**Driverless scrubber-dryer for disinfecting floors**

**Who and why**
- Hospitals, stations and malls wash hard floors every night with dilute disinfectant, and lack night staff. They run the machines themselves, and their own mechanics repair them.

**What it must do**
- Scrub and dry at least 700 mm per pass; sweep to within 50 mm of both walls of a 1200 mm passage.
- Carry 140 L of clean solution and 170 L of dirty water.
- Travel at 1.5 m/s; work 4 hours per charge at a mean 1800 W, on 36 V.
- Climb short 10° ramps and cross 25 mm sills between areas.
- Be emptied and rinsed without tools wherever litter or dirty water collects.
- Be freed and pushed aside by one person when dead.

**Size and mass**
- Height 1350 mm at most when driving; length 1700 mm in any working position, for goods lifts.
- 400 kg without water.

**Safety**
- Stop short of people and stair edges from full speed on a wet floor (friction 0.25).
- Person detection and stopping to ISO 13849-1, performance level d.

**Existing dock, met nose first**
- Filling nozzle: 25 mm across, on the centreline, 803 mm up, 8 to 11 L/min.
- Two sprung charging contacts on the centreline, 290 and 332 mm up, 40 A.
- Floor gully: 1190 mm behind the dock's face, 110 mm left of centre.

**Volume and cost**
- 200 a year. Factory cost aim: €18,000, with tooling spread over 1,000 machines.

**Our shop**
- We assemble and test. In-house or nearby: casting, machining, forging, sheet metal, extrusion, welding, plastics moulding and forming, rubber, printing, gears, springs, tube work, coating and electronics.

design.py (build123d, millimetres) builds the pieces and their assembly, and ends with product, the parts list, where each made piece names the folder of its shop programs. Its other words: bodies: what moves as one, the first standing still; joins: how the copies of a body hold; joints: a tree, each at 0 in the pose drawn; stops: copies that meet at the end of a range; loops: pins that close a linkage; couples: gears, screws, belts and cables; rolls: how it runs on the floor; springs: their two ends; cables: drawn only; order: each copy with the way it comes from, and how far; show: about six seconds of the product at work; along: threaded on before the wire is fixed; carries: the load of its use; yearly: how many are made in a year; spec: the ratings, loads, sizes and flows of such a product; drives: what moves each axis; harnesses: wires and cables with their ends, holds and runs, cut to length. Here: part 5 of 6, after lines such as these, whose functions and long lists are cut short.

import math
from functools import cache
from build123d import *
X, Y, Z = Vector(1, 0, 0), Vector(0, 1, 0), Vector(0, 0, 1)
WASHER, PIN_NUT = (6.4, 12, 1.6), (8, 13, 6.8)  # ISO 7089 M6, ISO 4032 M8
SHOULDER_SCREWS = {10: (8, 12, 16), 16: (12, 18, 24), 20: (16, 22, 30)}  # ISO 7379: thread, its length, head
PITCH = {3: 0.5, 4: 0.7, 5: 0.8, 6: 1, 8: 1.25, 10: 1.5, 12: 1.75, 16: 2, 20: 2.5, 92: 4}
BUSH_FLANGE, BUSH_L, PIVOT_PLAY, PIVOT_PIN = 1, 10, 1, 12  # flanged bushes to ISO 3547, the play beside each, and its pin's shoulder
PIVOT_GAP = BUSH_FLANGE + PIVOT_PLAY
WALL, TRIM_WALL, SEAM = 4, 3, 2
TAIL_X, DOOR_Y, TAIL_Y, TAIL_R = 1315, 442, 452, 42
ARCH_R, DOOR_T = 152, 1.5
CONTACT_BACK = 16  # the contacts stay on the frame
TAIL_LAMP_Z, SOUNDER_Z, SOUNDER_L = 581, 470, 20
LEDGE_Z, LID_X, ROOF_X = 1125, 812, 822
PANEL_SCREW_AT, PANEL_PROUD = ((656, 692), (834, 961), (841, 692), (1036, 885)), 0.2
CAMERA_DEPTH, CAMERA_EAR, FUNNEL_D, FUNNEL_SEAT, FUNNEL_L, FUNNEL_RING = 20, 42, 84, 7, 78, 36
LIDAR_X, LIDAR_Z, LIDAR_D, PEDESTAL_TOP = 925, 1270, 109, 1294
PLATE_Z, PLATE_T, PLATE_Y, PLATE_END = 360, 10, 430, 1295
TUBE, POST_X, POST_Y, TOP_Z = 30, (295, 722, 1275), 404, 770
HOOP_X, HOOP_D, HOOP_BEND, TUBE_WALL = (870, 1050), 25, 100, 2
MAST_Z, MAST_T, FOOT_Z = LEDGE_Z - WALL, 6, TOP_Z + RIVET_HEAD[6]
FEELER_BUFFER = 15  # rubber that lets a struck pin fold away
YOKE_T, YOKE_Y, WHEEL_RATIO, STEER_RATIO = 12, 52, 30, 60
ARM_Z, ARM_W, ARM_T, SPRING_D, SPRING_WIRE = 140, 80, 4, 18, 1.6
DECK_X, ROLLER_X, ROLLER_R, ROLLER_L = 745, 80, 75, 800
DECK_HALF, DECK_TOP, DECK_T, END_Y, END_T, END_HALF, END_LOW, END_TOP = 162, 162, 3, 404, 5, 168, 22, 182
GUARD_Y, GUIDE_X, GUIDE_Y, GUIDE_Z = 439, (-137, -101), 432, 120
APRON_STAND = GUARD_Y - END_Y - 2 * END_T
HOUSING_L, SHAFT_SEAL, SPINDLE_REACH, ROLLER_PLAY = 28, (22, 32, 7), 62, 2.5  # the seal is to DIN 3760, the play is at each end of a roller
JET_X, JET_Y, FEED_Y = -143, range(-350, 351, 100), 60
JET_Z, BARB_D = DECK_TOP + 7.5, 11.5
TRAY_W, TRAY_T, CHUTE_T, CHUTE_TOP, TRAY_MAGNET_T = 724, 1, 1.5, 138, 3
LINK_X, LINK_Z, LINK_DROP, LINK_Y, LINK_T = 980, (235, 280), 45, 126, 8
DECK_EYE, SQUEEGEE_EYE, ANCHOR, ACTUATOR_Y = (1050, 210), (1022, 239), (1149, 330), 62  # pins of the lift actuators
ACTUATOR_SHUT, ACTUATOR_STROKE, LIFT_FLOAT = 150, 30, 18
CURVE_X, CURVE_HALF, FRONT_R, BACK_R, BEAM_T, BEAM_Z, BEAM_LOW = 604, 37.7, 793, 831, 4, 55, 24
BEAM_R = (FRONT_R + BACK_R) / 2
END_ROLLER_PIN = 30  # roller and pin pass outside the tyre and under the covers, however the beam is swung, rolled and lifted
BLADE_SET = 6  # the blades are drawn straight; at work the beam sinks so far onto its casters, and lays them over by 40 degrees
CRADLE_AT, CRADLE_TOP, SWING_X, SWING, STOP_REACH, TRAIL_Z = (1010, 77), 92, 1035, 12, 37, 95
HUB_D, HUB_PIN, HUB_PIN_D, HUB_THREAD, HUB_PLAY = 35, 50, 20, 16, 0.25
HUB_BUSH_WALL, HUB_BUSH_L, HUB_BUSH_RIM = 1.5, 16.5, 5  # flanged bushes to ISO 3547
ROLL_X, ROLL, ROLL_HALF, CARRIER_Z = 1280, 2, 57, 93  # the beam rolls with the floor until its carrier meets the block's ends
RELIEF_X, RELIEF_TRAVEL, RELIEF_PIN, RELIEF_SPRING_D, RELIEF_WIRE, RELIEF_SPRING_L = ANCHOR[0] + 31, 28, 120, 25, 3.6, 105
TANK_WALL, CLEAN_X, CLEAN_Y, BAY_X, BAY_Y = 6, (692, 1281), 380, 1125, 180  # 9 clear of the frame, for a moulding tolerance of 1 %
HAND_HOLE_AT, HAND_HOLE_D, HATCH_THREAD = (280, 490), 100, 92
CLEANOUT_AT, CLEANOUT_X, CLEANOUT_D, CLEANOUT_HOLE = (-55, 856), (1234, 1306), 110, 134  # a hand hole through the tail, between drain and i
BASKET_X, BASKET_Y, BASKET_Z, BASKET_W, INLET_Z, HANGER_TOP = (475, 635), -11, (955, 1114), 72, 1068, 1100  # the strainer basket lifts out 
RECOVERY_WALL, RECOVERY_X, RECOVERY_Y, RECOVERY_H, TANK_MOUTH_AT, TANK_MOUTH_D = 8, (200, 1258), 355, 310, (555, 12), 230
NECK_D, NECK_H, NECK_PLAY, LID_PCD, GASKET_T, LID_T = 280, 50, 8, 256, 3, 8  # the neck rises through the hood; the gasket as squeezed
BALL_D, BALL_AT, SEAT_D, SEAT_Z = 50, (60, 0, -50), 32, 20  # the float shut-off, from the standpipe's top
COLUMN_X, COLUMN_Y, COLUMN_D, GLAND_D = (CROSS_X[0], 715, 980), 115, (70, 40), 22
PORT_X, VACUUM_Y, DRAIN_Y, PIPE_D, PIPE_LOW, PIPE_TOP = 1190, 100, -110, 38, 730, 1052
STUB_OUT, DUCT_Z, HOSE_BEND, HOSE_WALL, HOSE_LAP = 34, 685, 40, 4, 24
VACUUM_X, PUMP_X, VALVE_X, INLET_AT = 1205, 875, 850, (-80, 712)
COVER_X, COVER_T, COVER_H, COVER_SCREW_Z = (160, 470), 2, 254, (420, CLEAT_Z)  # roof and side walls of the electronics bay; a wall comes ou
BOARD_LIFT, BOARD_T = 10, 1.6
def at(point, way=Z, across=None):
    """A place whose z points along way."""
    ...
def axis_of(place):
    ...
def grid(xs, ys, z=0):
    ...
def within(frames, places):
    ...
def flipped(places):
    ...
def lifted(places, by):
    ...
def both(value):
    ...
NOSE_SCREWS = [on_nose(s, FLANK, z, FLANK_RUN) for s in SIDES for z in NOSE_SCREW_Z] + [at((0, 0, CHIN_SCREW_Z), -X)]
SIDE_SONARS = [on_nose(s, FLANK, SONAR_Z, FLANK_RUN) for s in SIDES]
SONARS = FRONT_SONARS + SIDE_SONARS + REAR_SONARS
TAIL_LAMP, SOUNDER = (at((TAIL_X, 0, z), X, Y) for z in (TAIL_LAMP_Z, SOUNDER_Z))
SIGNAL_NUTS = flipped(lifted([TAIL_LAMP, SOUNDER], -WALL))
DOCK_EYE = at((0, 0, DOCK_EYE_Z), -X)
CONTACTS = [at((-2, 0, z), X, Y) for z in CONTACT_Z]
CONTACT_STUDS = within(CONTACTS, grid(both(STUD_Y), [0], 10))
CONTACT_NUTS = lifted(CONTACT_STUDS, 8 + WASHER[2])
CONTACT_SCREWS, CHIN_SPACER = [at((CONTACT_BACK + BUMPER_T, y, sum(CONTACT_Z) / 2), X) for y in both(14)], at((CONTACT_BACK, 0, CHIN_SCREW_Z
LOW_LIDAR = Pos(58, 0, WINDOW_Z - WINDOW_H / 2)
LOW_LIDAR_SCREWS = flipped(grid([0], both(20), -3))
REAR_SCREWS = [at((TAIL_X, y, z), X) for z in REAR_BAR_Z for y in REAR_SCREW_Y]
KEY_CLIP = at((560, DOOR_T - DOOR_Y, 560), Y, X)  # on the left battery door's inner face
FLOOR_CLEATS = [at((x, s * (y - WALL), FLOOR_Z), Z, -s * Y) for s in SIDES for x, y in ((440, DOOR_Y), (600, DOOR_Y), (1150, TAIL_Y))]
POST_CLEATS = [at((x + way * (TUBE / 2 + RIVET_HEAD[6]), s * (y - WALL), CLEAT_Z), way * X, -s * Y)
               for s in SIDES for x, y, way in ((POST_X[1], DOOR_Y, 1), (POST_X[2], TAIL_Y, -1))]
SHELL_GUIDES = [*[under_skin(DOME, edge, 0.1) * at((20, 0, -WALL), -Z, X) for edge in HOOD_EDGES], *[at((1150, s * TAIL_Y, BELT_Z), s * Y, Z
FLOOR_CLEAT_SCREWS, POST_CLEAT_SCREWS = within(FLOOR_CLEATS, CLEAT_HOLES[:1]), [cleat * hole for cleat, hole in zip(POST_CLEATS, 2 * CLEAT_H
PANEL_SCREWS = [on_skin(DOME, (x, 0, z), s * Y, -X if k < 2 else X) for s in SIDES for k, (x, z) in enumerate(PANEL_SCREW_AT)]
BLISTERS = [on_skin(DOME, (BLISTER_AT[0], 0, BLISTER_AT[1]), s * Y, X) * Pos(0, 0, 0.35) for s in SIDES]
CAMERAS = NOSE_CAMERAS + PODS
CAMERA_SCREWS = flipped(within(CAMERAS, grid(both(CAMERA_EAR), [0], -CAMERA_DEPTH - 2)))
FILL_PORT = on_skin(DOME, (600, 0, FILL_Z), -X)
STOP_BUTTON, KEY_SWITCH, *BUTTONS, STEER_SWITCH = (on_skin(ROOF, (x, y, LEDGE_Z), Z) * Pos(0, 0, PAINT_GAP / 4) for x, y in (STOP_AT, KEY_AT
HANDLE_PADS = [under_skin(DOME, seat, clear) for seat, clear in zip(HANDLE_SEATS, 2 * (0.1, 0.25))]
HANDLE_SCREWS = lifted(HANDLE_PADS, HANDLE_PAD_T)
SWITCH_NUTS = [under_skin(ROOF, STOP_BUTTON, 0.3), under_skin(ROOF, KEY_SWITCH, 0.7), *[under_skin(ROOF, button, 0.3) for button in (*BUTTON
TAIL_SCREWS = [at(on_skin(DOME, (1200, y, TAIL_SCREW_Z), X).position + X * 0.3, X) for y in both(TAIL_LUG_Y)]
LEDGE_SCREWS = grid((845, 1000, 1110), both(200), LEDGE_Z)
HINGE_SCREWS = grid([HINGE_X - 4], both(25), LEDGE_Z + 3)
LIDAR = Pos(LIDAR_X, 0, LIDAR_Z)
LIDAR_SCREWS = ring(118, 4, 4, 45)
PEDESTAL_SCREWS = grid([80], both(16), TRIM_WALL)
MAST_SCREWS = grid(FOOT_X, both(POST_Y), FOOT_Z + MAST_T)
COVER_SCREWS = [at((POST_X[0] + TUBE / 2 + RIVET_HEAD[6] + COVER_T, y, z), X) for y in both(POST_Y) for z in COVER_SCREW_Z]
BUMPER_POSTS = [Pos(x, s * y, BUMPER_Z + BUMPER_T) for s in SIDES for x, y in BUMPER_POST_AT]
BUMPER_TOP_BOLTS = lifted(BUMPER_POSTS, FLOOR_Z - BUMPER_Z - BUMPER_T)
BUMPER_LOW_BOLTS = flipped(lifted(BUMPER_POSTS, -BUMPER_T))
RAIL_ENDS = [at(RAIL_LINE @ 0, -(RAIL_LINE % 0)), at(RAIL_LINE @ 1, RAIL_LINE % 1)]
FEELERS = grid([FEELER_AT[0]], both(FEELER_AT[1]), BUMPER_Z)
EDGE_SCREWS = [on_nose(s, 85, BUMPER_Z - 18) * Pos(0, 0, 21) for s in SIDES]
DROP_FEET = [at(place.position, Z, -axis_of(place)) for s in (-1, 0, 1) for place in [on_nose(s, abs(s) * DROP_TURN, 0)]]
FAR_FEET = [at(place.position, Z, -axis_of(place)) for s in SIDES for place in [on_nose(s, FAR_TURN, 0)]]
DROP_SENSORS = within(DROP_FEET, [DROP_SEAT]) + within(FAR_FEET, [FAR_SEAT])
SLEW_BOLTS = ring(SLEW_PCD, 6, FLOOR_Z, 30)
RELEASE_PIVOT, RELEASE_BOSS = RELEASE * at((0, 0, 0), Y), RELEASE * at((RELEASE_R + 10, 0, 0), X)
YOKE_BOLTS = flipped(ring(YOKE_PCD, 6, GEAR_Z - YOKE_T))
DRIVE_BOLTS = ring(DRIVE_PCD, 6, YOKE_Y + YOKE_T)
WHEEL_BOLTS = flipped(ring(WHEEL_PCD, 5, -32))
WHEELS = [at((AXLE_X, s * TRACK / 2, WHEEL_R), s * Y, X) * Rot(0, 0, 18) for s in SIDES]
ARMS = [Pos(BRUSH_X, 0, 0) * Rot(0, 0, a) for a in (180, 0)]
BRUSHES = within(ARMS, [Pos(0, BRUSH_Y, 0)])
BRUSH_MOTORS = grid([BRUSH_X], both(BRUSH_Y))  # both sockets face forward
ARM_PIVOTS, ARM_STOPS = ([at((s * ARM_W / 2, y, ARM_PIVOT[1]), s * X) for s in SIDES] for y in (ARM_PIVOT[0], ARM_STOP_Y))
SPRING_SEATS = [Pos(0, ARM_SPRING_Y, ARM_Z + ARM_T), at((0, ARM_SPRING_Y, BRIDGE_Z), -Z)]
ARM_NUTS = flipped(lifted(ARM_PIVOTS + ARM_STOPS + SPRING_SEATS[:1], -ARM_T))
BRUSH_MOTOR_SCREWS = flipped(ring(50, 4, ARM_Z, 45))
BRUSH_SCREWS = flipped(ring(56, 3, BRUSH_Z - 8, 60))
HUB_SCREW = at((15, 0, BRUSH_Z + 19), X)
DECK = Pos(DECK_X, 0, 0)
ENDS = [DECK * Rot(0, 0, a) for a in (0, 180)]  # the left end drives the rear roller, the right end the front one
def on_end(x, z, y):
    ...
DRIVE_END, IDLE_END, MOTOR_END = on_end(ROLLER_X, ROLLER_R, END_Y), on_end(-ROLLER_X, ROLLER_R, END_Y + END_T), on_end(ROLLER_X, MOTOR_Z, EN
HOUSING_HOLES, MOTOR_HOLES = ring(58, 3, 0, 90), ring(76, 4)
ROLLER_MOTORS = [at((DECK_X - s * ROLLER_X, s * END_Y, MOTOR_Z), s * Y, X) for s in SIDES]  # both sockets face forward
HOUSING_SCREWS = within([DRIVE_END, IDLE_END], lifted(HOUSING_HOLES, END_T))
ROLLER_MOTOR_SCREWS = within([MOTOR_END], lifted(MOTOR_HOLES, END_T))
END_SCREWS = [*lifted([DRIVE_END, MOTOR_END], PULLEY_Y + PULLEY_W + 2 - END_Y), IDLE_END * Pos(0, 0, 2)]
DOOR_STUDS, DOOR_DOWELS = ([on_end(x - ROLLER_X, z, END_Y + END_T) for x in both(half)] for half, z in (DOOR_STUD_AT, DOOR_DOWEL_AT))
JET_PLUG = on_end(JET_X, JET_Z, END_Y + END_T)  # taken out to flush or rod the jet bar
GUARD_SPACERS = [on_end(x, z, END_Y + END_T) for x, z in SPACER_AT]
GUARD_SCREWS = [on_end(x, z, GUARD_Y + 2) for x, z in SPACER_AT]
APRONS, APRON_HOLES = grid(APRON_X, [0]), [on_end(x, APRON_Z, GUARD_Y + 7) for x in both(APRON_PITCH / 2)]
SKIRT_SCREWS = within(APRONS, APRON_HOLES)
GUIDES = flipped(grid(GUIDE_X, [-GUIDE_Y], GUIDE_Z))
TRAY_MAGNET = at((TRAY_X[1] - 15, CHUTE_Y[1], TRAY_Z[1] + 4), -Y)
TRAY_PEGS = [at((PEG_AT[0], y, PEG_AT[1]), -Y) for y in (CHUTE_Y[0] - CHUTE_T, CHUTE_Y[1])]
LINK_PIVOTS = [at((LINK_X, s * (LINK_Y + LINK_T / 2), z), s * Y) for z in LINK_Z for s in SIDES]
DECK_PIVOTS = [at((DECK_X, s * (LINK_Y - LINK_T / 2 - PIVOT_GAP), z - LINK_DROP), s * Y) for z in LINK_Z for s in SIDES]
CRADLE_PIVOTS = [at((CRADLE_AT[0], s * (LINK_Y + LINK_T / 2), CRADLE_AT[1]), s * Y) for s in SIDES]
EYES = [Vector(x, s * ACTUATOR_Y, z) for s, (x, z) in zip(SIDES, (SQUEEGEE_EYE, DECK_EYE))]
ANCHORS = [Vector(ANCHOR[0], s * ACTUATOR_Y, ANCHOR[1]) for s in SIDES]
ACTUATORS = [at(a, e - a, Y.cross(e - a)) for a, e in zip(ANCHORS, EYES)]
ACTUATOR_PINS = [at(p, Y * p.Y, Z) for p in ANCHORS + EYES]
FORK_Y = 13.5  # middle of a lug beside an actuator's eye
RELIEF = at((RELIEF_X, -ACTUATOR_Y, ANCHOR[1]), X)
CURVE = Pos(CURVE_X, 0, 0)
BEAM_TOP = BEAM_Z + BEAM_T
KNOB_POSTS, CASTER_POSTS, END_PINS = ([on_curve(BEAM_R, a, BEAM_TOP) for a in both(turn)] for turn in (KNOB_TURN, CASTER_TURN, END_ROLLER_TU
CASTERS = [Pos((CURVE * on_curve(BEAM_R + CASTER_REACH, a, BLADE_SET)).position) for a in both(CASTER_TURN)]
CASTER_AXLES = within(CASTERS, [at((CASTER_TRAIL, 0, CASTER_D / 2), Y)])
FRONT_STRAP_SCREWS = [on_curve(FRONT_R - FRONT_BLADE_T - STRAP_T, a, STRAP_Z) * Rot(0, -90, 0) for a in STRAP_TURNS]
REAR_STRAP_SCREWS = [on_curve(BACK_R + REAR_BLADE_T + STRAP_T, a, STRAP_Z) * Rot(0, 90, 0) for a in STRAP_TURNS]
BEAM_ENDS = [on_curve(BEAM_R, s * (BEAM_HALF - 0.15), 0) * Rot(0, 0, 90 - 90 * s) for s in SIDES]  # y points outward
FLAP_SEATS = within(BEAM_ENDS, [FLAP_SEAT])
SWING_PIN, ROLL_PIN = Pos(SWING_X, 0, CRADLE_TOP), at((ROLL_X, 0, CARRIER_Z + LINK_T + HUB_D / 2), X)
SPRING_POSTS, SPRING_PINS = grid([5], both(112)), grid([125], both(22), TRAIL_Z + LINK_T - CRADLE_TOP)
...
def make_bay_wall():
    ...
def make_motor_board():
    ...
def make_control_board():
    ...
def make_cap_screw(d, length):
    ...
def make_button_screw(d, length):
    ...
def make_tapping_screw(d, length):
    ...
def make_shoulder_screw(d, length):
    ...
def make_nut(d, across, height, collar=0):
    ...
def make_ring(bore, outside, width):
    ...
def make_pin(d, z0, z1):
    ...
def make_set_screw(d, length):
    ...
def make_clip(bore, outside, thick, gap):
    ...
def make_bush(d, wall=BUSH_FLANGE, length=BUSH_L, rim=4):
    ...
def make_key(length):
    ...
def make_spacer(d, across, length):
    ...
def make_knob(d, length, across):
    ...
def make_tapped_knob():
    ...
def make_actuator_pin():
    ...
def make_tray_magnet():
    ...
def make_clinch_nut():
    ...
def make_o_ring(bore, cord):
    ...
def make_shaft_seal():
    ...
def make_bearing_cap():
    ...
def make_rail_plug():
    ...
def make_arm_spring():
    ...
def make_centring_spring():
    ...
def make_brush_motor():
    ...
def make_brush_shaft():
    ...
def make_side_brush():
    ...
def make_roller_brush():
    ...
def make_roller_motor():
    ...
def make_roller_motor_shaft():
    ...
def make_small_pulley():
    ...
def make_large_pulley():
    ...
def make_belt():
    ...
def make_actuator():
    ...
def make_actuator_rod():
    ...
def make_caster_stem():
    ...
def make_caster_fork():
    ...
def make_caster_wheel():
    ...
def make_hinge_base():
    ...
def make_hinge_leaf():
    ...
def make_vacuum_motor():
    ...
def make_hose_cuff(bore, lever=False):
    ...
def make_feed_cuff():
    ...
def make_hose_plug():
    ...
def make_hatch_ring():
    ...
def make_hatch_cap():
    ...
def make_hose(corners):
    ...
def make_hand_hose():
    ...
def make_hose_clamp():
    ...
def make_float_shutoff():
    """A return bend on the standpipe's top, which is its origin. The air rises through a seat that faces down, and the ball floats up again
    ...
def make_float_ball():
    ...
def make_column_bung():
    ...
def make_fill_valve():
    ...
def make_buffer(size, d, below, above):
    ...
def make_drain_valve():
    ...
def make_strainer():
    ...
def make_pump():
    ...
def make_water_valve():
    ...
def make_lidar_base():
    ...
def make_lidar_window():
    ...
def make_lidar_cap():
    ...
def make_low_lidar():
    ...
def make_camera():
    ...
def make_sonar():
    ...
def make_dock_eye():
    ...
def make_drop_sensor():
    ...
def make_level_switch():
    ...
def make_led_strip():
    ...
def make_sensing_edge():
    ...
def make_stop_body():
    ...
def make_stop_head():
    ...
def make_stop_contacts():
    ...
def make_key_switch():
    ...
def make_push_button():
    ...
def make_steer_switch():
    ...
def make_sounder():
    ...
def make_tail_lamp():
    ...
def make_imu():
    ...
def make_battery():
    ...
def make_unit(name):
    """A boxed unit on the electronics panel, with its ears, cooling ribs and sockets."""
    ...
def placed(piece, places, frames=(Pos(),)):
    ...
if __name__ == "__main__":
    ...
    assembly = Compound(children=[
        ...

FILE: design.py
        *placed(make_clip(46, 55, 2, 12), lifted(WHEELS, 15.05)),  # Wheel circlip
        *placed(make_ring(17, 30, 3), lifted(WHEELS, 15)),  # Wheel washer
        *placed(make_nut(16, 24, 14.8, 4.8), lifted(WHEELS, 18)),  # Wheel nut
        *placed(make_hub_cap(), WHEELS),  # Hub cap
        *placed(make_o_ring(48, 2), lifted(WHEELS, 27.4)),  # Cap ring

        *placed(make_brush_arm(), ARMS),  # Brush arm
        *placed(make_bush(10), lifted(ARM_PIVOTS, PIVOT_PLAY), ARMS),  # Arm bush
        *placed(make_shoulder_screw(10, PIVOT_PIN), ARM_PIVOTS + ARM_STOPS, ARMS),  # Arm pin
        *placed(make_cap_screw(8, 12), SPRING_SEATS, ARMS),  # Spring seat screw
        *placed(make_nut(*PIN_NUT), ARM_NUTS, ARMS),  # Arm nut
        *placed(make_arm_spring(), SPRING_SEATS[:1], ARMS),  # Arm spring
        *placed(make_brush_motor(), BRUSH_MOTORS),  # Brush motor
        *placed(make_brush_shaft(), BRUSHES),  # Brush shaft
        *placed(make_cap_screw(5, 12), BRUSH_MOTOR_SCREWS, BRUSHES),  # Brush motor screw
        *placed(make_brush_hub(), BRUSHES),  # Brush hub
        *placed(make_set_screw(6, 10), [HUB_SCREW], BRUSHES),  # Hub set screw
        *placed(make_side_brush(), BRUSHES),  # Side brush
        *placed(make_knob(6, 16, 25), BRUSH_SCREWS, BRUSHES),  # Brush knob

        DECK * make_deck_hood(),  # Deck hood-1
        *placed(make_end_plate(), ENDS),  # End plate
        *placed(make_deck_lug(), grid([DECK_X], both(LINK_Y - LINK_T - PIVOT_GAP))),  # Deck lug
        DECK * at((JET_X, -END_Y, JET_Z), Y, X) * make_jet_bar(),  # Jet bar-1
        JET_BARB * make_jet_barb(),  # Jet barb-1
        DECK * JET_PLUG * make_set_screw(8, 8),  # Jet plug-1
        *placed(make_bearing_housing(), [DRIVE_END, IDLE_END], ENDS),  # Bearing housing
        *placed(make_ring(17, 22.8, 10), within([DRIVE_END, IDLE_END], [Pos(0, 0, -20), Pos(0, 0, -10)]), ENDS),  # Spindle bearing inner
        *placed(make_ring(22.9, 35, 10), within([DRIVE_END, IDLE_END], [Pos(0, 0, -20), Pos(0, 0, -10)]), ENDS),  # Spindle bearing outer
        *placed(make_shaft_seal(), lifted([DRIVE_END, IDLE_END], 0.5 - HOUSING_L), ENDS),  # Shaft seal
        *placed(make_bearing_cap(), [IDLE_END], ENDS),  # Bearing cap
        *placed(make_button_screw(5, 12), HOUSING_SCREWS, ENDS),  # Housing screw
        *placed(make_drive_spindle(), [DRIVE_END], ENDS),  # Drive spindle
        *placed(make_idler_spindle(), [IDLE_END], ENDS),  # Idler spindle
        *placed(make_pin(8, 0, 50), [DRIVE_END * at((-25, 0, -50), X), IDLE_END * at((-25, 0, -55), X)], ENDS),  # Drive pin
        *placed(make_roller_brush(), [on_end(ROLLER_X, ROLLER_R, 0)], ENDS),  # Roller brush
        *placed(make_roller_motor(), ROLLER_MOTORS),  # Roller motor
        *placed(make_roller_motor_shaft(), [MOTOR_END], ENDS),  # Roller motor shaft
        *placed(make_button_screw(6, 16), ROLLER_MOTOR_SCREWS, ENDS),  # Roller motor screw
        *placed(make_key(14), [DRIVE_END * Pos(8, 0, 17), MOTOR_END * Pos(6.5, 0, 18.5)], ENDS),  # Pulley key
        *placed(make_pulley_spacer(), [DRIVE_END], ENDS),  # Pulley spacer
        *placed(make_large_pulley(), [DRIVE_END], ENDS),  # Large pulley
        *placed(make_small_pulley(), [MOTOR_END], ENDS),  # Small pulley
        *placed(make_belt(), [DRIVE_END], ENDS),  # Belt
        *placed(make_ring(6.6, 22, 2), lifted(END_SCREWS, -2), ENDS),  # End washer
        *placed(make_button_screw(6, 12), END_SCREWS, ENDS),  # End screw
        *placed(make_idler_door(), ENDS),  # Idler door
        *placed(make_pin(6, 0, 14), lifted(DOOR_DOWELS, -END_T), ENDS),  # Door dowel
        *placed(make_pin(8, 0, 15), DOOR_STUDS, ENDS),  # Door stud
        *placed(make_tapped_knob(), lifted(DOOR_STUDS, END_T), ENDS),  # Door knob
        *placed(make_guide_tab(), ENDS),  # Guide tab
        *placed(make_guide_roller(), GUIDES, ENDS),  # Guide roller
        *placed(make_shoulder_screw(10, 55), GUIDES, ENDS),  # Guide pin
        *placed(make_nut(*PIN_NUT), flipped(lifted(GUIDES, -END_T)), ENDS),  # Guide nut
        *placed(make_spacer(5, 8, GUARD_Y - END_Y - END_T), GUARD_SPACERS, ENDS),  # Guard spacer
        *placed(make_belt_guard(), ENDS),  # Belt guard
        *placed(make_guard_rim(), ENDS),  # Guard rim
        *placed(make_guard_floor(), ENDS),  # Guard floor
        *placed(make_button_screw(5, 10), GUARD_SCREWS, ENDS),  # Guard screw
        *placed(make_spacer(5, 8, APRON_STAND), lifted(SKIRT_SCREWS[:2], -7 - APRON_STAND), ENDS),  # Skirt spacer
        *placed(make_deck_skirt(), APRONS, ENDS),  # Deck skirt
        *placed(make_skirt_strap(), [APRONS[0] * Pos(0, 5, 0), *APRONS], ENDS),  # Skirt strap
        *placed(make_nut(5, 9, 4), lifted(SKIRT_SCREWS[2:], -11), ENDS),  # Skirt nut
        *placed(make_button_screw(5, 12), SKIRT_SCREWS, ENDS),  # Skirt screw
        DECK * make_debris_chute(),  # Debris chute-1
        DECK * make_chute_end(),  # Chute end-1
        DECK * make_chute_stop(),  # Chute stop-1
        DECK * TRAY_MAGNET * make_tray_magnet(),  # Tray magnet-1
        *placed(make_tray_peg(), TRAY_PEGS, [DECK]),  # Tray peg
        DECK * make_debris_tray(),  # Debris tray-1
        DECK * make_tray_front(),  # Tray front-1
        *placed(make_tray_end(), grid([DECK_X], both((TRAY_W + TRAY_T) / 2))),  # Tray end
        *placed(make_lower_link(), grid([LINK_X], both(LINK_Y), LINK_Z[0])),  # Lower link

        *placed(make_lift_arm(), grid([LINK_X], both(LINK_Y), LINK_Z[1])),  # Lift arm
        at((LINK_X, 0, LINK_Z[1]), Y) * make_rock_shaft(),  # Rock shaft-1
        *placed(make_deck_lever(), grid([LINK_X], (ACTUATOR_Y - FORK_Y, ACTUATOR_Y + FORK_Y), LINK_Z[1])),  # Deck lever
        *placed(make_bush(10), lifted(LINK_PIVOTS + CRADLE_PIVOTS, PIVOT_PLAY)),  # Hanger bush
        *placed(make_shoulder_screw(10, PIVOT_PIN), LINK_PIVOTS + CRADLE_PIVOTS),  # Hanger pin
        *placed(make_bush(10), lifted(DECK_PIVOTS, PIVOT_PLAY)),  # Link bush
        *placed(make_shoulder_screw(10, PIVOT_PIN), DECK_PIVOTS),  # Link pin
        *placed(make_actuator(), ACTUATORS),  # Lift actuator
        *placed(make_actuator_rod(), [place * Pos(0, 0, (eye - place.position).length) for place, eye in zip(ACTUATORS, EYES)]),  # Actuator rod
        *placed(make_actuator_pin(), ACTUATOR_PINS),  # Actuator pin
        *placed(make_clip(5, 11, 0.7, 4.1), lifted(ACTUATOR_PINS, FORK_Y + 3.32)),  # Actuator clip

        Pos(0, -ACTUATOR_Y, 0) * make_relief_seat(),  # Relief seat-1
        Pos(0, -ACTUATOR_Y, 0) * make_relief_stop(),  # Relief stop-1
        Pos(0, -ACTUATOR_Y, 0) * make_relief_block(),  # Relief block-1
        RELIEF * make_relief_spring(),  # Relief spring-1
        RELIEF * make_shoulder_screw(16, RELIEF_PIN),  # Relief pin-1
        Pos() * make_cradle_bar(),  # Cradle bar-1
        *placed(make_cradle_lever(), grid([0], (-ACTUATOR_Y - FORK_Y, FORK_Y - ACTUATOR_Y))),  # Cradle lever
        *placed(make_swing_hub(), [SWING_PIN, ROLL_PIN]),  # Swing hub
        SWING_PIN * make_trailing_arm(),  # Trailing arm-1
        Pos() * make_roll_block(),  # Roll block-1
        Pos() * make_beam_carrier(),  # Beam carrier-1
        *placed(make_bush(HUB_PIN_D, HUB_BUSH_WALL, HUB_BUSH_L, HUB_BUSH_RIM), [Pos(0, 0, HUB_PLAY), at((0, 0, HUB_PIN - HUB_PLAY), -Z)], [SWING_PIN, ROLL_PIN]),  # Swing bush
        *placed(make_shoulder_screw(HUB_PIN_D, HUB_PIN), [SWING_PIN, ROLL_PIN]),  # Swing pin
        SWING_PIN * Pos(-STOP_REACH, 0, 0) * make_cap_screw(12, 20),  # Swing stop-1
        *placed(make_shoulder_screw(10, 20), SPRING_POSTS, [SWING_PIN]),  # Spring post
        *placed(make_shoulder_screw(10, 10), SPRING_PINS, [SWING_PIN]),  # Spring peg
        *placed(make_centring_spring(), [at(a, Z, b - a) for a, b in CENTRING]),  # Centring spring
        CURVE * make_beam_top(),  # Beam top-1
        CURVE * make_beam_front(),  # Beam front-1
        CURVE * make_beam_back(),  # Beam back-1
        *placed(make_beam_end(), BEAM_ENDS, [CURVE]),  # Beam end
        *placed(make_end_flap(), BEAM_ENDS, [CURVE]),  # End flap
        *placed(make_ring(6.6, 22, 2), FLAP_SEATS, [CURVE]),  # Flap washer
        *placed(make_button_screw(6, 10), lifted(FLAP_SEATS, 2), [CURVE]),  # Flap screw
        CURVE * Pos(BEAM_R, 0, BEAM_TOP) * make_suction_stub(),  # Suction stub-1
        *placed(make_beam_post(), KNOB_POSTS + CASTER_POSTS, [CURVE]),  # Beam post
        *placed(make_knob(8, 20, 40), lifted(KNOB_POSTS, CARRIER_Z - BEAM_TOP + LINK_T), [CURVE]),  # Beam knob
        CURVE * make_front_blade(),  # Front blade-1
        CURVE * make_rear_blade(),  # Rear blade-1
        CURVE * make_front_strap(),  # Front strap-1
        CURVE * make_rear_strap(),  # Rear strap-1
        *placed(make_button_screw(4, 10), FRONT_STRAP_SCREWS + REAR_STRAP_SCREWS, [CURVE]),  # Strap screw
        *placed(make_end_roller(), END_PINS, [CURVE]),  # End roller
        *placed(make_shoulder_screw(10, END_ROLLER_PIN), END_PINS, [CURVE]),  # End roller pin
        *placed(make_nut(*PIN_NUT), flipped(lifted(END_PINS, -BEAM_T)), [CURVE]),  # End roller nut
        *placed(make_caster_bracket(), CASTER_POSTS, [CURVE]),  # Caster bracket
        *placed(make_caster_stem(), CASTERS),  # Caster stem
        *placed(make_caster_fork(), CASTERS),  # Caster fork
        *placed(make_caster_wheel(), CASTER_AXLES),  # Caster wheel
        *placed(make_nut(8, 13, 4), lifted(CASTERS, CARRIER_Z - BLADE_SET - 4)),  # Caster nut
        *placed(make_tapped_knob(), lifted(CASTERS, CARRIER_Z - BLADE_SET + 6)),  # Caster knob

        Pos() * make_bumper_plate(),  # Bumper plate-1
        Pos() * make_bumper_rim(),  # Bumper rim-1
        Pos() * make_bumper_rail(),  # Bumper rail-1
        *placed(make_rail_plug(), RAIL_ENDS),  # Rail plug
        Pos() * make_sensing_edge(),  # Sensing edge-1
        *placed(make_button_screw(4, 25), EDGE_SCREWS),  # Edge screw
        *placed(make_bumper_post(), BUMPER_POSTS),  # Bumper post
        *placed(make_cap_screw(10, 25), BUMPER_LOW_BOLTS + BUMPER_TOP_BOLTS),  # Bumper bolt
        *placed(make_buffer(FEELER_BUFFER, 4, 6, 6), flipped(FEELERS)),  # Feeler buffer
        *placed(make_feeler_pin(), FEELERS),  # Feeler pin
        *placed(make_drop_bracket(), DROP_FEET),  # Drop bracket
        *placed(make_far_bracket(), FAR_FEET),  # Far bracket
        *placed(make_drop_sensor(), DROP_SENSORS),  # Drop sensor

        Pos() * make_battery(),  # Battery-1
        *placed(make_cap_screw(8, 20), BATTERY_BOLTS),  # Battery bolt
        Pos() * make_electronics_panel(),  # Electronics panel-1
        *placed(make_clinch_nut(), CLINCH_NUTS),  # Unit nut
        *placed(make_cap_screw(6, 12), PANEL_BOLTS),  # Panel bolt
        ON_PANEL["Servo drive"] * make_unit("Servo drive"),  # Servo drive-1
        ON_PANEL["Fuse block"] * make_unit("Fuse block"),  # Fuse block-1
        ON_PANEL["Contactor"] * make_unit("Contactor"),  # Contactor-1
        ON_PANEL["Converter"] * make_unit("Converter"),  # Converter-1
        ON_PANEL["Computer"] * make_unit("Computer"),  # Computer-1
        ON_PANEL["Safety relay"] * make_unit("Safety relay"),  # Safety relay-1
        ON_PANEL["Router"] * make_unit("Router"),  # Router-1
        *placed(make_button_screw(4, 8), UNIT_SCREWS),  # Unit screw
        *placed(make_spacer(3, 5.5, BOARD_LIFT), BOARD_POSTS),  # Board spacer
        ON_PANEL["Motor board"] * Pos(0, 0, BOARD_LIFT) * make_motor_board(),  # Motor board-1
        ON_PANEL["Control board"] * Pos(0, 0, BOARD_LIFT) * make_control_board(),  # Control board-1
        *placed(make_button_screw(3, 6), lifted(BOARD_POSTS, BOARD_LIFT + BOARD_T)),  # Board screw
        IMU * make_imu(),  # Inertial unit-1
        *placed(make_button_screw(4, 8), IMU_SCREWS, [IMU]),  # Inertial unit screw
        Pos() * make_bay_roof(),  # Bay roof-1
        *placed(make_button_screw(4, 8), ROOF_SCREWS),  # Bay roof screw
        *placed(make_bay_wall(), [Pos(0, 0, sum(COVER_SCREW_Z) / 2) * Rot(a, 0, 0) for a in (180, 0)]),  # Bay wall
        *placed(make_cap_screw(6, 20), COVER_SCREWS),  # Bay wall screw

        Pos() * make_clean_tank(),  # Clean tank-1
        at((CLEAN_X[0] + TANK_WALL, *INLET_AT), -X) * make_fill_stub(),  # Fill stub-1
        FILL_VALVE * make_fill_valve(),  # Fill valve-1
        DUCT_PORTS[0] * at((0, 0, STUB_OUT), -Z) * make_vacuum_duct(),  # Vacuum duct-1
        STRAINER * make_outlet_stub(),  # Outlet stub-1
        OVERFLOW * make_overflow_pipe(),  # Overflow pipe-1
        *placed(make_hatch_ring(), [HAND_HOLE, CLEANOUT]),  # Hatch ring
        *placed(make_hatch_cap(), [HAND_HOLE, CLEANOUT]),  # Hatch cap
        STRAINER * make_strainer(),  # Strainer-1
        PUMP * make_pump(),  # Pump-1
        VALVE * make_water_valve(),  # Water valve-1
        *placed(make_feed_cuff(), FEED_TAILS),  # Feed cuff
        DRAIN_VALVE * make_drain_valve(),  # Drain valve-1
        *placed(make_cap_screw(5, 12), PLUMBING_SCREWS),  # Plumbing screw
        *placed(make_buffer(20, 6, 9, 13), VACUUM_FEET, [VACUUM]),  # Vacuum buffer
        VACUUM * make_vacuum_motor(),  # Vacuum motor-1
        *placed(make_nut(6, 10, 5.2, 1.8), lifted(VACUUM_FEET, 24), [VACUUM]),  # Vacuum nut
        Pos() * make_recovery_tank(),  # Recovery tank-1
        *placed(make_column_bung(), grid(COLUMN_X, both(COLUMN_Y), TOP_Z + RECOVERY_H)),  # Column bung
        PIPE_FEET[2] * make_standpipe(),  # Standpipe-1
        PIPE_FEET[1] * make_inlet_stub(),  # Inlet stub-1
        INLET_SPOUT * make_inlet_spout(),  # Inlet spout-1
        Pos() * make_basket_hanger(),  # Basket hanger-1
        Pos() * make_basket_rest(),  # Basket rest-1
        Pos(0, BASKET_Y, 0) * make_basket(),  # Basket-1
        *placed(make_basket_side(), grid([0], both((BASKET_W + TRAY_T) / 2)), [Pos(0, BASKET_Y, 0)]),  # Basket side
        at((CLEANOUT_X[0], *CLEANOUT_AT), X) * make_cleanout_neck(),  # Cleanout neck-1
        SHUTOFF * make_float_shutoff(),  # Float shutoff-1
        SHUTOFF * Pos(BALL_AT) * make_float_ball(),  # Float ball-1
        PIPE_FEET[0] * make_drain_stub(),  # Drain stub-1
        Pos() * make_hose(DRAIN_HOSE),  # Drain hose-1
        Pos() * make_hose(TANK_ELBOW),  # Tank elbow-1
        Pos() * make_hose(VACUUM_ELBOW),  # Vacuum elbow-1
        Pos() * make_hose(SPOUT),  # Drain spout-1
        Pos() * make_hand_hose(),  # Hand hose-1
        Pos(HAND_HOSE[-1]) * make_hose_plug(),  # Hose plug-1
        Pos() * make_hose_clip(),  # Hose clip-1
        *placed(make_hose_clamp(), HOSE_CLAMPS),  # Hose clamp
        *placed(make_level_switch(), LEVEL_SWITCHES),  # Level switch
        *placed(make_hose_cuff(PIPE_D, lever=True), MOUTHS),  # Hose cuff
        *placed(make_hose_cuff(25), FILL_MOUTHS),  # Fill cuff
        NECK_TOP * make_tank_neck(),  # Tank neck-1
        *placed(make_set_screw(8, 40), lifted(LID_STUDS, 20), [NECK_TOP]),  # Lid stud
        NECK_TOP * make_tank_gasket(),  # Tank gasket-1
        NECK_TOP * make_tank_lid(),  # Tank lid-1
        NECK_TOP * Pos(0, 0, 17) * make_knob(8, 16, 40),  # Tank knob-1
        *placed(make_tapped_knob(), lifted(LID_STUDS, GASKET_T + LID_T), [NECK_TOP]),  # Lid knob

        *placed(make_mast_foot(), grid([0], both(POST_Y), FOOT_Z)),  # Mast foot
        *placed(make_mast_hoop(), grid(HOOP_X, [0])),  # Mast hoop
        Pos() * make_mast_plate(),  # Mast plate-1
        Pos(LIDAR_X, 0, MAST_Z) * make_lidar_column(),  # Lidar column-1
        LIDAR * make_lidar_plate(),  # Lidar plate-1
        *placed(make_cap_screw(6, 25), MAST_SCREWS),  # Mast screw
        LIDAR * make_lidar_base(),  # Lidar base-1
        LIDAR * make_lidar_window(),  # Lidar window-1
        LIDAR * make_lidar_cap(),  # Lidar cap-1
        *placed(make_cap_screw(4, 10), LIDAR_SCREWS, [LIDAR]),  # Lidar screw

        Pos() * make_contact_bracket(),  # Contact bracket-1
        *placed(make_tapping_screw(4.2, 13), CONTACT_SCREWS),  # Contact screw
        CHIN_SPACER * make_spacer(5, 8, CONTACT_BACK - WALL),  # Nose spacer-1
        Pos() * make_nose_cover(),  # Nose cover-1
        *placed(make_button_screw(5, 10), NOSE_SCREWS),  # Nose screw
        Pos() * make_light_diffuser(),  # Light diffuser-1
        Pos() * make_led_strip(),  # LED strip-1
        Pos() * make_lidar_pocket(),  # Lidar pocket-1
        LOW_LIDAR * make_low_lidar(),  # Low lidar-1
        *placed(make_button_screw(4, 8), LOW_LIDAR_SCREWS, [LOW_LIDAR]),  # Low lidar screw
        *placed(make_sonar(), SONARS),  # Sonar
        *placed(make_sonar_hood(), SIDE_SONARS),  # Sonar hood
        DOCK_EYE * make_dock_eye(),  # Dock receiver-1
        Pos() * make_contact_block(),  # Contact block-1
        *placed(make_contact_bar(), CONTACTS),  # Contact bar
        *placed(make_pin(6, 0, 25), CONTACT_STUDS),  # Contact stud
        *placed(make_ring(*WASHER), lifted(CONTACT_STUDS, 8)),  # Contact washer
        *placed(make_nut(6, 10, 5.2), CONTACT_NUTS + lifted(CONTACT_NUTS[1::2], 6.2)),  # Contact nut
        Pos() * make_left_side_cover(),  # Left side cover-1
        Pos() * make_right_side_cover(),  # Right side cover-1
        *placed(make_cleat(), FLOOR_CLEATS + POST_CLEATS),  # Cleat
        *placed(make_cap_screw(6, 10), FLOOR_CLEAT_SCREWS),  # Cleat screw
        *placed(make_cap_screw(6, 20), POST_CLEAT_SCREWS),  # Post screw
        *placed(make_shell_guide(), SHELL_GUIDES),  # Shell guide
        Pos() * make_rear_cover(),  # Rear cover-1
        *placed(make_button_screw(5, 20), REAR_SCREWS),  # Rear screw
        *placed(make_battery_door(), grid([0], both(DOOR_Y - DOOR_T / 2))),  # Battery door
        KEY_CLIP * make_key_clip(),  # Key clip-1
        KEY_CLIP * make_nose_key(),  # Nose key-1
        Pos() * make_left_deck_door(),  # Left deck door-1
        Pos() * make_right_deck_door(),  # Right deck door-1

        Pos() * make_hood(),  # Hood-1
        Pos() * make_tail_shell(),  # Tail shell-1
        *placed(make_ring(*WASHER), LEDGE_SCREWS + HANDLE_SCREWS),  # Shell washer
        *placed(make_button_screw(6, 12), lifted(LEDGE_SCREWS, WASHER[2])),  # Ledge screw
        *placed(make_button_screw(5, 12), TAIL_SCREWS),  # Tail screw
        Pos(*TANK_MOUTH_AT, LEDGE_Z) * make_neck_collar(),  # Neck collar-1
        Pos() * make_nose_bezel(),  # Nose bezel-1
        FILL_PORT * make_fill_flap(),  # Fill flap-1
        FILL_PORT * Pos(0, 0, -FUNNEL_SEAT) * make_fill_funnel(),  # Fill funnel-1
        FILL_PORT * Pos(0, 0, -FUNNEL_SEAT - FUNNEL_RING) * make_o_ring(25, 3),  # Funnel ring-1
        *placed(make_camera(), CAMERAS),  # Camera
        *placed(make_tapping_screw(2.2, 6.5), CAMERA_SCREWS),  # Camera screw
        Pos() * make_left_side_panel(),  # Left side panel-1
        Pos() * make_right_side_panel(),  # Right side panel-1
        *placed(make_panel_tab(), PANEL_SCREWS),  # Panel tab
        *placed(make_tapping_screw(4.2, 13), [place * Pos(0, 0, PANEL_PROUD * (k % 4 < 3)) for k, place in enumerate(PANEL_SCREWS)]),  # Side panel screw
        Pos() * make_left_pod(),  # Left pod-1
        Pos() * make_right_pod(),  # Right pod-1
        *placed(make_blister(), BLISTERS),  # Blister
        Pos() * make_left_handle(),  # Left handle-1
        Pos() * make_right_handle(),  # Right handle-1
        *placed(make_handle_pad(), HANDLE_PADS),  # Handle pad
        *placed(make_button_screw(6, 20), lifted(HANDLE_SCREWS, WASHER[2])),  # Handle screw
        Pos() * make_roof_cap(),  # Roof cap-1
        Pos() * make_pedestal(),  # Pedestal-1
        *placed(make_cap_screw(5, 12), PEDESTAL_SCREWS, [LIDAR]),  # Pedestal screw
        STOP_BUTTON * make_stop_body(),  # Stop button body-1
        STOP_BUTTON * make_stop_head(),  # Stop button head-1
        STOP_BUTTON * make_stop_contacts(),  # Stop button contacts-1
        KEY_SWITCH * make_key_switch(),  # Key switch-1
        *placed(make_push_button(), BUTTONS),  # Push button
        STEER_SWITCH * make_steer_switch(),  # Steer switch-1
        TAIL_LAMP * make_tail_lamp(),  # Tail lamp-1
        SOUNDER * make_sounder(),  # Sounder-1
        *placed(make_ring(22, 29, 6), SWITCH_NUTS + SIGNAL_NUTS),  # Switch nut
        Pos() * make_lid(),  # Lid-1
        Pos() * make_lid_seal(),  # Lid seal-1
        Pos() * make_lid_pad(),  # Lid pad-1
        Pos() * make_hinge_base(),  # Hinge base-1
        Pos() * make_hinge_leaf(),  # Hinge leaf-1
        *placed(make_button_screw(6, 14), HINGE_SCREWS),  # Hinge screw
    ])


# ---- The product
def c(name, *numbers):
    return [f"{name}-{k}" for k in numbers or [1]]


def every(name, count, first=1):
    return c(name, *range(first, first + count))


def each(number, *names):
    return [f"{name}-{number}" for name in names]


def made(material, finish, *names, **more):
    return {name: {"folder": name.lower().replace(" ", "_"), "material": material, "finish": finish, **more} for name in names}


def bought(what, finish, *names, **more):
    return {name: {"bought": what, "finish": finish, **more} for name in names}


def unit(what, material, finish, grams, **more):
    return {"bought": what, "material": material, "finish": finish, "grams": grams, **more}


def threads(d, places, z0, z1, male=False):
    return [{"male": male, "d": d, "pitch": PITCH.get(d, 1.5), "from": (p * Pos(0, 0, z0)).position, "to": (p * Pos(0, 0, z1)).position} for p in places]


def stud(d, z0, z1):
    return threads(d, [Pos()], z0, z1, True)


def shoulder_screws(length, *names):
    return bought(f"shoulder screw ISO 7379 10 x {length}, M8", "stainless steel", *names, material=STAINLESS, threads=stud(8, 0, -12))


def join(how, host, *others):
    return [[other, host, how] for other in others]


def hinge(name, on, place, **more):
    return {"name": name, "type": "hinge", "on": on, "moves": name, "at": place.position, "axis": axis_of(place), **more}


def put(copies, way=Z, travel=100):
    return {"put": [copies] if isinstance(copies, str) else copies, "from": way, "travel": travel}


def bring(copies, *path):
    return {"put": [copies] if isinstance(copies, str) else copies, "path": path}


def fit(name, places, first=1, travel=35):
    """Copies that go in along their own axes; those that come the same way share a step."""
    ways = {}
    for k, place in enumerate(places, first):
        ways.setdefault(tuple(round(v, 4) + 0 for v in axis_of(place)), []).append(f"{name}-{k}")
    return [put(copies, way, travel) for way, copies in ways.items()]


def aside(name, steps, way, travel):
    return [{"group": name, "steps": steps}, put("@" + name, way, travel)]


STEEL, STAINLESS, ALUMINIUM = "mild steel S235", "stainless steel 304", "aluminium 6061-T6"
WHITE, BLACK, FRAME = "#e9e9e6 paint", "#161618 paint", "#232326 paint"
WHEEL_DRIVE = "wheel drive: brushless motor 36 V 1 kW 3450 rpm, encoder, spring brake 24 V 8 N m with latching hand release and its inductive safety sensor, planetary gearbox 30:1 with output bearings and lip seal"
STEER_DRIVE = "servo gearmotor 36 V 200 W 3000 rpm, planetary gearbox 60:1, absolute encoder, hand wheel on the second shaft end"
BRUSH_DRIVE = "planetary gear motor 36 V 80 W, 100 rpm, 6 N m, with lip seal"
ROLLER_DRIVE = "permanent magnet motor 36 V 500 W, 3000 rpm, 1.6 N m, IP54"
LIFT_DRIVE = f"electric linear actuator 24 V 1.5 A, 1500 N, 6 mm/s, {ACTUATOR_SHUT} between pins, stroke {ACTUATOR_STROKE}, with end switches"
SLEWING_RING, DRIVE_WHEEL = "sealed four-point slewing bearing 64 x 170 x 28, bore H7, with a dowel hole", "drive wheel 250 x 80 with polyurethane tyre"
ROOF_LIDAR, STOP = "16-beam lidar 24 V 12 W, 109 x 80", "low emergency stop for a 22 hole, mushroom 40, two forced NC contacts"
CASTER, LID_HINGE = "swivel stem castor 50 mm, M8, stainless", "torque hinge 10 N m with end stop, stainless"
FLOAT = "float shut-off: a ball of 31 g in a cage under a return bend, with a clamp for a 38 pipe"
SIDE_NAMES = ((1, "left"), (2, "right"))
STROKES = [[round(ACTUATOR_SHUT + out - (eye - anchor).length, 1) for out in (0, ACTUATOR_STROKE)] for eye, anchor in zip(EYES, ANCHORS)]
BALL_RISE = round(SEAT_Z - math.sqrt(BALL_D ** 2 - SEAT_D ** 2) / 2 - BALL_AT[2], 1)

PIECES = {
    **made("ABS", WHITE, "Hood", "Tail shell", "Left side panel", "Right side panel", "Lid", "Roof cap", "Pedestal", "Nose bezel", "Left pod", "Right pod"),
    **made("ABS", BLACK, "Nose cover", "Left side cover", "Right side cover", "Rear cover"),
    **made("ABS", "white plastic", "Panel tab", "Shell guide", "Fill funnel"),
    **made("ABS", "black plastic", "Lidar pocket"),
    **made("PA12", "white plastic", "Blister", "Lid pad", "Handle pad"),
    **made("PA12", "black plastic", "Sonar hood", "Contact block", "Pinion guard", "Hose clip"),
    **made("acrylic", "#8fc4ff plastic", "Light diffuser"),
    **made("copper", "copper", "Contact bar"),
    **made("rubber EPDM", "#e0e0dc rubber", "Fill flap"),
    **made("rubber EPDM", "black rubber", "Deck skirt", "Neck collar"),
    **made("rubber NR", "#9c2420 rubber", "Front blade", "Rear blade", "End flap"),
    **made("rubber NR", "#66665f rubber", "Tyre"),
    **made("foam", "#c8c8c4 foam", "Lid seal", "Tank gasket"),
    **made("steel DC01", BLACK, "Battery door", "Left deck door", "Right deck door"),
    **made(STEEL, FRAME, "Main plate", "Chassis rail", "Axle leg", "Leg gusset", "Link hanger", "Axle tie", "Steering stop", "Actuator lug", "Brush lug", "Spring bridge", "Door lug",
           "Post", "Top rail", "Cross bar", "Rear bar", "Battery slide", "Nose bracket", "Tank stop", "Tank peg", "Tail lug", "Drop bracket", "Roll block", "Beam carrier",
           "Far bracket", "Contact bracket", "Front packer", "Rear packer", "Relief seat", "Relief stop", "Relief block",
           "Mast foot", "Mast hoop", "Mast plate", "Lidar column", "Lidar plate", "Yoke top", "Yoke leg", "Yoke rib", "Brush arm",
           "Lower link", "Lift arm", "Rock shaft", "Deck lever", "Cradle bar", "Cradle lever", "Swing hub", "Trailing arm", "Bumper plate", "Bumper rim", "Bumper rail", "Bumper post"),
    **made("steel C45", "zinc steel", "Steering gear", "Steering pinion", "Stub axle", "Inner spacer", "Outer spacer"),
    **made(STAINLESS, FRAME, "Deck hood", "End plate", "Deck lug", "Jet bar", "Jet barb", "Idler door", "Guide tab", "Belt guard", "Guard rim", "Guard floor", "Skirt strap",
           "Debris chute", "Chute end", "Chute stop", "Tray peg"),
    **made("stainless steel 430", "stainless steel", "Tray end"),
    **made("spring steel", "zinc steel", "Relief spring"),
    **made(STAINLESS, "stainless steel", "Drive spindle", "Idler spindle", "Debris tray", "Tray front", "Beam top", "Beam front", "Beam back", "Beam end", "Suction stub",
           "Beam post", "Front strap", "Rear strap", "Caster bracket", "Left handle", "Right handle", "Arm spring", "Feeler pin", "Pulley spacer", "Basket", "Basket side"),
    **made(ALUMINIUM, "aluminium", "Bearing housing"),
    **made(ALUMINIUM, "black anodised aluminium", "Brush hub"),
    **made("aluminium 6063-T6", "aluminium", "Cleat"),
    **made("aluminium 5052-H32", "aluminium", "Electronics panel", "Bay roof", "Bay wall"),
    **made("aluminium A356", "#d6d6d8 paint", "Wheel hub"),
    **made("acetal (POM)", "#77777a plastic", "Hub cap"),
    **made("acetal (POM)", "#e4e0da plastic", "Guide roller"),
    **made("acetal (POM)", "#f4621f plastic", "End roller"),
    **made("HDPE", "#dfe6ea plastic", "Clean tank", "Fill stub", "Outlet stub", "Overflow pipe", "Vacuum duct"),
    **made("HDPE", "#6f7780 plastic", "Recovery tank", "Standpipe", "Drain stub", "Tank neck", "Tank lid", "Inlet stub", "Inlet spout", "Basket hanger", "Basket rest", "Cleanout neck"),
    **made("FR4", "green", "Motor board", "Control board"),

    "Slewing ring outer": unit(SLEWING_RING, "bearing steel", "steel", 2050, threads=threads(8, SLEW_BOLTS, -PLATE_T, -PLATE_T - 24)),
    "Slewing ring inner": unit(SLEWING_RING, "bearing steel", "steel", 1400, threads=threads(8, YOKE_BOLTS, -32, -56)),
    "Wheel gearbox": unit(WHEEL_DRIVE, "cast iron", "dark grey paint", 5500, threads=threads(8, DRIVE_BOLTS, -YOKE_T, -2 * YOKE_T)),
    "Wheel flange": unit(WHEEL_DRIVE, "steel", "steel", 1800, threads=threads(8, WHEEL_BOLTS, -10, -26)),
    "Traction stator": unit(WHEEL_DRIVE, "steel", "black paint", 6000),
    "Traction rotor": unit(WHEEL_DRIVE, "steel", "steel", 2800),
    "Traction brake": unit(WHEEL_DRIVE, "steel", "zinc steel", 1500),
    "Release stirrup": unit(WHEEL_DRIVE, "steel", "zinc steel", 80, threads=threads(6, [RELEASE_BOSS], 0, -8)),
    "Release handle": unit("cylindrical handle 14 x 36 with stud M6", "PA6", "red plastic", 12, threads=stud(6, 0, -8)),
    "Release sensor": unit(WHEEL_DRIVE, "PBT", "yellow plastic", 10),
    "Traction encoder": unit(WHEEL_DRIVE, "aluminium", "black plastic", 70),
    "Drive rim": unit(DRIVE_WHEEL, "cast iron", "#3a2c26 paint", 5000),
    "Drive tyre": unit(DRIVE_WHEEL, "polyurethane rubber", "#5a5650 rubber", 1400),
    "Steering motor": unit(STEER_DRIVE, "steel", "black paint", 2800),
    "Steering rotor": unit(STEER_DRIVE, "steel", "steel", 480),
    "Steering shaft": unit(STEER_DRIVE, "steel", "steel", 220, threads=threads(6, [Pos()], 0.5, 14)),
    "Brush motor": unit(BRUSH_DRIVE, "steel", "black paint", 2000, threads=threads(5, BRUSH_MOTOR_SCREWS, -ARM_T, -15)),
    "Brush shaft": unit(BRUSH_DRIVE, "stainless steel", "steel", 60),
    "Roller motor": unit(ROLLER_DRIVE, "steel", "black paint", 5200, threads=threads(6, MOTOR_HOLES, 0, -14)),
    "Roller motor shaft": unit(ROLLER_DRIVE, "steel", "steel", 150, threads=threads(6, [Pos()], 27.5, 15.5)),
    "Lift actuator": unit(LIFT_DRIVE, "aluminium", "aluminium", 680),
    "Actuator rod": unit(LIFT_DRIVE, "stainless steel", "chrome", 217),
    "Side brush": unit("side brush 390, nylon bristles on a polypropylene disc", "nylon bristle", "black plastic", 1100),
    "Roller brush": unit("roller brush 150 x 800, nylon bristles on a polypropylene core", "nylon bristle", "#d8d4c8 plastic", 3200),
    "Small pulley": unit("timing pulley HTD 5M, 20 teeth, 15 mm belt, bore 14, keyway", "steel", "zinc steel", 80),
    "Large pulley": unit("timing pulley HTD 5M, 60 teeth, 15 mm belt, without hub, bore 17, keyway", "aluminium", "aluminium", 320),
    "Belt": unit("timing belt HTD 5M, 15 wide, endless, 490 long", "rubber", "black rubber", 26, flexible=True),
    "Caster stem": unit(CASTER, "stainless steel", "stainless steel", 40, threads=stud(8, 66, 101)),
    "Caster fork": unit(CASTER, "stainless steel", "stainless steel", 70),
    "Caster wheel": unit(CASTER, "polyurethane", "#55504a plastic", 40),
    "Hinge base": unit(LID_HINGE, "stainless steel", "stainless steel", 90),
    "Hinge leaf": unit(LID_HINGE, "stainless steel", "stainless steel", 150),
    "Battery": unit("lithium iron phosphate battery 36 V 200 Ah in a steel case, with management, protection, thermistors and fuses", "steel", "#2d4f7c paint", 70000),
    "Servo drive": unit("two-axis servo drive 36 V, 80 A and 20 A peak, separate 24 V logic supply, isolated CAN, two-channel safe torque off for each axis, safe speed monitor with two limits", "aluminium", "aluminium", 1200),
    "Fuse block": unit("fused distribution block 58 V, fuses of 50 A and 70 A", "PA6", "black plastic", 350),
    "Contactor": unit("two-pole contactor 48 V 150 A, coil 24 V, with mirror contact, and precharge relay and resistor", "PA6", "dark grey plastic", 450),
    "Converter": unit("isolated DC converter 36 V to 24 V, 200 W, with remote on", "aluminium", "aluminium", 320),
    "Computer": unit("fanless navigation computer 24 V 60 W with CAN, USB and powered Ethernet ports", "aluminium", "black paint", 2200),
    "Safety relay": unit("configurable two-channel safety relay 24 V, 24 inputs, 12 outputs of 2 A", "PA6", "yellow plastic", 400),
    "Router": unit("4G and wireless router 24 V 5 W, powered over Ethernet", "aluminium", "dark grey paint", 200),
    "Inertial unit": unit("inertial unit 5 V, USB", "aluminium", "#c85a1e paint", 70),
    "Lidar base": unit(ROOF_LIDAR, "aluminium", "aluminium", 450),
    "Lidar window": unit(ROOF_LIDAR, "PC", "#0a1430 plastic", 300),
    "Lidar cap": unit(ROOF_LIDAR, "aluminium", "aluminium", 120),
    "Low lidar": unit("safety laser scanner 24 V 4 W, PL d, protective fields to 3 m, two safe outputs and Ethernet", "PC", "#1c1a24 plastic", 600, threads=threads(4, LOW_LIDAR_SCREWS, -3, -11)),
    "Camera": unit("depth camera 5 V 2 W, USB", "aluminium", "black plastic", 70),
    "Sonar": unit("twin-head ultrasonic sensor 5 V, IP67", "ABS", "#3c424c plastic", 30),
    "Dock receiver": unit("infrared docking receiver 5 V", "PC", "black plastic", 12),
    "Drop sensor": unit("laser time-of-flight drop sensor 24 V, M16, range 2 m, on while it sees the floor", "PBT", "black plastic", 20, threads=stud(16, 0, -14)),
    "Level switch": unit("push-in float switch with its gland for a 22 hole, and an M8 socket", "rubber EPDM on PP", "white plastic", 25),
    "LED strip": unit("blue LED strip 24 V 10 W in a sleeve", "PVC", "#4080ff plastic", 40),
    "Sensing edge": unit("pressure-sensing safety edge 36 x 23, curved", "rubber EPDM", "black rubber", 800),
    "Stop button body": unit(STOP, "PA6", "#d0d0d0 plastic", 14, threads=stud(22, -0.5, -18)),
    "Stop button head": unit(STOP, "PA6", "red plastic", 14),
    "Stop button contacts": unit(STOP, "PA6", "grey plastic", 28),
    "Key switch": unit("key switch 22 mm, 1 NO, with key and ring", "zinc", "chrome", 60, threads=stud(22, -0.5, -34)),
    "Push button": unit("flush push button 22 mm, 1 NO, IP67", "stainless steel", "stainless steel", 40, threads=stud(22, -0.5, -34)),
    "Steer switch": unit("rocker switch 22 mm, 2 NO, springs back to the middle, IP67", "PA6", "grey plastic", 12, threads=stud(22, -0.5, -22)),
    "Sounder": unit("panel buzzer 22 mm, 24 V 1 W, 90 dB at 1 m, IP65", "ABS", "black plastic", 18, threads=stud(22, -0.5, -SOUNDER_L)),
    "Tail lamp": unit("amber LED marker lamp 24 V 2 W, IP67, with a stem M22", "PC", "#ffa020 plastic", 45, threads=stud(22, -0.5, -SOUNDER_L)),
    "Switch nut": unit("panel nut M22 x 1.5", "PA6", "grey plastic", 2, threads=threads(22, [Pos()], 0, 6)),
    "Vacuum motor": unit("two-stage bypass vacuum motor 36 V 500 W, 18 kPa", "steel", "zinc steel", 2700),
    "Pump": unit("diaphragm water pump 36 V 30 W, 4 L/min", "PP", "black plastic", 650),
    "Water valve": unit("solenoid water valve 36 V 8 W, normally closed", "PA6", "dark grey plastic", 200),
    "Drain valve": unit("motorised ball valve DN32, 36 V 8 W, spring return, on a tee with hose tails", "PVC", "#3a5fa0 plastic", 820),
    "Strainer": unit("push-fit tap with strainer bowl, 20 mm to 10 mm hose", "PP", "grey plastic", 110),
    "Fill valve": unit("non-return valve 25, with a push-fit socket and a hose tail", "PP", "grey plastic", 60),
    "Float shutoff": unit(FLOAT, "PP", "white plastic", 85),
    "Float ball": unit(FLOAT, "PP", "white plastic", 31),
    "Hatch ring": unit("weld-in hatch ring for a 100 hole, thread 92 x 4", "HDPE", "#dfe6ea plastic", 50, threads=threads(HATCH_THREAD, [Pos()], 8, -TANK_WALL)),
    "Hatch cap": unit("hatch cap with sealing liner, thread 92 x 4", "HDPE", "#3a5fa0 plastic", 70, threads=stud(HATCH_THREAD, 8, -4)),
    "Hand hose": unit("corrugated wire-reinforced polyurethane drain hose 38 with soft cuffs, least bend radius 40", "polyurethane rubber", "black rubber", 350),
    "Hose plug": unit("expanding drain plug 38 with wing nut", "PA6", "grey plastic", 40),
    "Feed cuff": unit("hose cuff 10 with stainless ear clamp", "PVC", "grey plastic", 4),
    **bought("wire-reinforced EPDM hose 38, cut to length", "black rubber", "Drain hose", material="rubber EPDM", grams=170),
    **bought("formed EPDM hose 38 with an offset of 25, cut to length", "black rubber", "Drain spout", material="rubber EPDM", grams=170),
    **bought("wire-reinforced EPDM elbow hose 38, cut to length", "black rubber", "Tank elbow", "Vacuum elbow", material="rubber EPDM", grams=130),
    "Hose clamp": unit("worm-drive hose clamp 32 to 50, band 12", "stainless steel", "stainless steel", 20),
    "Hose cuff": unit("hose cuff 38 with stainless lever clamp", "PVC", "grey plastic", 35),
    "Fill cuff": unit("hose cuff 25 with stainless worm-drive clamp", "PVC", "grey plastic", 25),
    "Vacuum buffer": unit("rubber buffer 20 x 20 with two M6 studs", "rubber", "black rubber", 18, threads=stud(6, 0, -9) + stud(6, 20, 33)),
    "Feeler buffer": unit("rubber buffer 15 x 15 with two M4 studs", "rubber", "black rubber", 7, threads=stud(4, 0, -6) + stud(4, 15, 21)),
    "Grommet": unit("membrane grommet for a 50 hole in 10 plate", "rubber", "black rubber", 15),
    "Yoke grommet": unit("rubber grommet for a 50 hole in 12 plate", "rubber", "black rubber", 16),
    "Rail grommet": unit("rubber grommet for a 25 hole in 3 plate", "rubber", "black rubber", 5),
    "Shaft seal": unit("shaft seal DIN 3760 A 22 x 32 x 7, with stainless spring", "rubber NBR", "black rubber", 5),
    "Bearing cap": unit("rubber-covered sealing cap 30 x 8", "rubber NBR", "black rubber", 6),
    "Column bung": unit("tapered rubber bung 61 to 67", "rubber", "black rubber", 100),
    "Tie mount": unit("bonded cable tie mount 19 x 19", "PA6", "black plastic", 1),
    "Tie saddle": unit("heavy cable tie saddle for an M4 screw", "PA6", "black plastic", 2),
    "Frame nut": unit("blind rivet nut M6, flat head, sheet 0.5-3, steel", "zinc steel", "zinc steel", 4, threads=threads(6, [Pos()], -7.5, -14)),
    "Rear nut": unit("blind rivet nut M5, flat head, sheet 0.5-3, steel", "zinc steel", "zinc steel", 2, threads=threads(5, [Pos()], -6.5, -12)),
    "Hatch magnet": unit("pot magnet 18 x 20 with stud M6 x 16, 60 N", "steel", "zinc steel", 40, threads=stud(6, 0, -16)),
    "Door magnet": unit("pot magnet 18 x 20 with stud M6 x 8, 60 N", "steel", "zinc steel", 38, threads=stud(6, 0, -8)),
    "Rail plug": unit("domed tube plug for 22 x 2", "LDPE", "#48484c plastic", 10),
    "Centring spring": unit("extension spring 1.6 x 13.4, stainless, free length 110, 0.6 N/mm", "stainless spring steel", "stainless steel", 30),
    "Actuator pin": unit("grooved headed pin 6 x 36.5, hardened", "stainless steel 420", "stainless steel", 9),
    "Contact stud": unit("copper weld stud M6 x 25", "copper", "copper", 6, threads=stud(6, 1, 25)),
    "Door stud": unit("stainless weld stud M8 x 15", STAINLESS, "stainless steel", 6, threads=stud(8, 1, 15)),
    "Wheel circlip": unit("bore circlip DIN 472 52 x 2", "spring steel", "blackened steel", 9, flexible=True),
    "Skirt nut": unit("weld nut DIN 929 M5", STAINLESS, "stainless steel", 2, threads=threads(5, [Pos()], 0, 4)),
    "Guard spacer": unit("hexagon standoff M5 x 30, male and female", "stainless steel", "stainless steel", 12, threads=stud(5, 0, -5) + threads(5, [Pos()], 30, 19)),
    "Skirt spacer": unit("hexagon standoff M5 x 25, male and female", "stainless steel", "stainless steel", 10, threads=stud(5, 0, -5) + threads(5, [Pos()], 25, 14)),
    "Nose spacer": unit("hexagon standoff M5 x 12, male and female", "stainless steel", "stainless steel", 4, threads=stud(5, 0, -5) + threads(5, [Pos()], 12, 3)),
    "Board spacer": unit("hexagon standoff M3 x 10, male and female", "brass", "brass", 2, threads=stud(3, 0, -5) + threads(3, [Pos()], BOARD_LIFT, 3.5)),
    "Tray magnet": unit("disc magnet 25 x 3, epoxy coated, 45 N", "neodymium", "black paint", 11),
    **bought("star knob 34 with brass insert M8", "black plastic", "Caster knob", "Door knob", "Lid knob", material="PA6", grams=14, threads=threads(8, [Pos()], 0, 10.5)),
    "Beam knob": unit("star knob 40 with stainless stud M8 x 20", "PA6", "black plastic", 30, threads=stud(8, 0, -20)),
    "Tank knob": unit("star knob 40 with stainless stud M8 x 16", "PA6", "black plastic", 28, threads=stud(8, 0, -16)),
    "Brush knob": unit("star knob 25 with stainless stud M6 x 16", "PA6", "black plastic", 12, threads=stud(6, 0, -16)),
    "Key clip": unit("self-adhesive clip for a 3 mm key", "PA6", "black plastic", 2),
    "Nose key": unit("hexagon key ISO 2936, 3 mm", "steel", "blackened steel", 5),
    **bought("flanged polymer bush 10 x 12 x 10", "#c8b878 plastic", "Arm bush", "Hanger bush", "Link bush", material="PA6"),
    **bought("flanged polymer bush 20 x 23 x 16.5", "#c8b878 plastic", "Swing bush", material="PA6"),
    **shoulder_screws(10, "Spring peg"),
    **shoulder_screws(PIVOT_PIN, "Arm pin", "Hanger pin", "Link pin"),
    **shoulder_screws(20, "Spring post"),
    **shoulder_screws(END_ROLLER_PIN, "End roller pin"),
    **shoulder_screws(55, "Guide pin"),
    **bought(f"shoulder screw ISO 7379 {HUB_PIN_D} x {HUB_PIN}, M{HUB_THREAD}", "stainless steel", "Swing pin", material=STAINLESS, threads=stud(HUB_THREAD, 0, -SHOULDER_SCREWS[HUB_PIN_D][1])),
    **bought(f"shoulder screw ISO 7379 16 x {RELIEF_PIN}, M12", "stainless steel", "Relief pin", material=STAINLESS, threads=stud(12, 0, -18)),
    **bought("parallel key DIN 6885 5 x 5 x 14", "steel", "Pulley key", material="steel C45"),
    **bought("parallel key DIN 6885 5 x 5 x 20", "steel", "Pinion key", material="steel C45"),
    **bought("large washer ISO 7094 M6", "stainless steel", "End washer", "Pinion washer", "Flap washer", material=STAINLESS),
    **bought("BEARING 6205", "steel", "Wheel bearing inner", "Wheel bearing outer"),
    **bought("BEARING 6003", "stainless steel", "Spindle bearing inner", "Spindle bearing outer"),  # stainless and sealed, 2RS
    **bought("ISO2338 8x50", "stainless steel", "Drive pin"),
    **bought("ISO2338 8x20", "steel", "Slew dowel"),
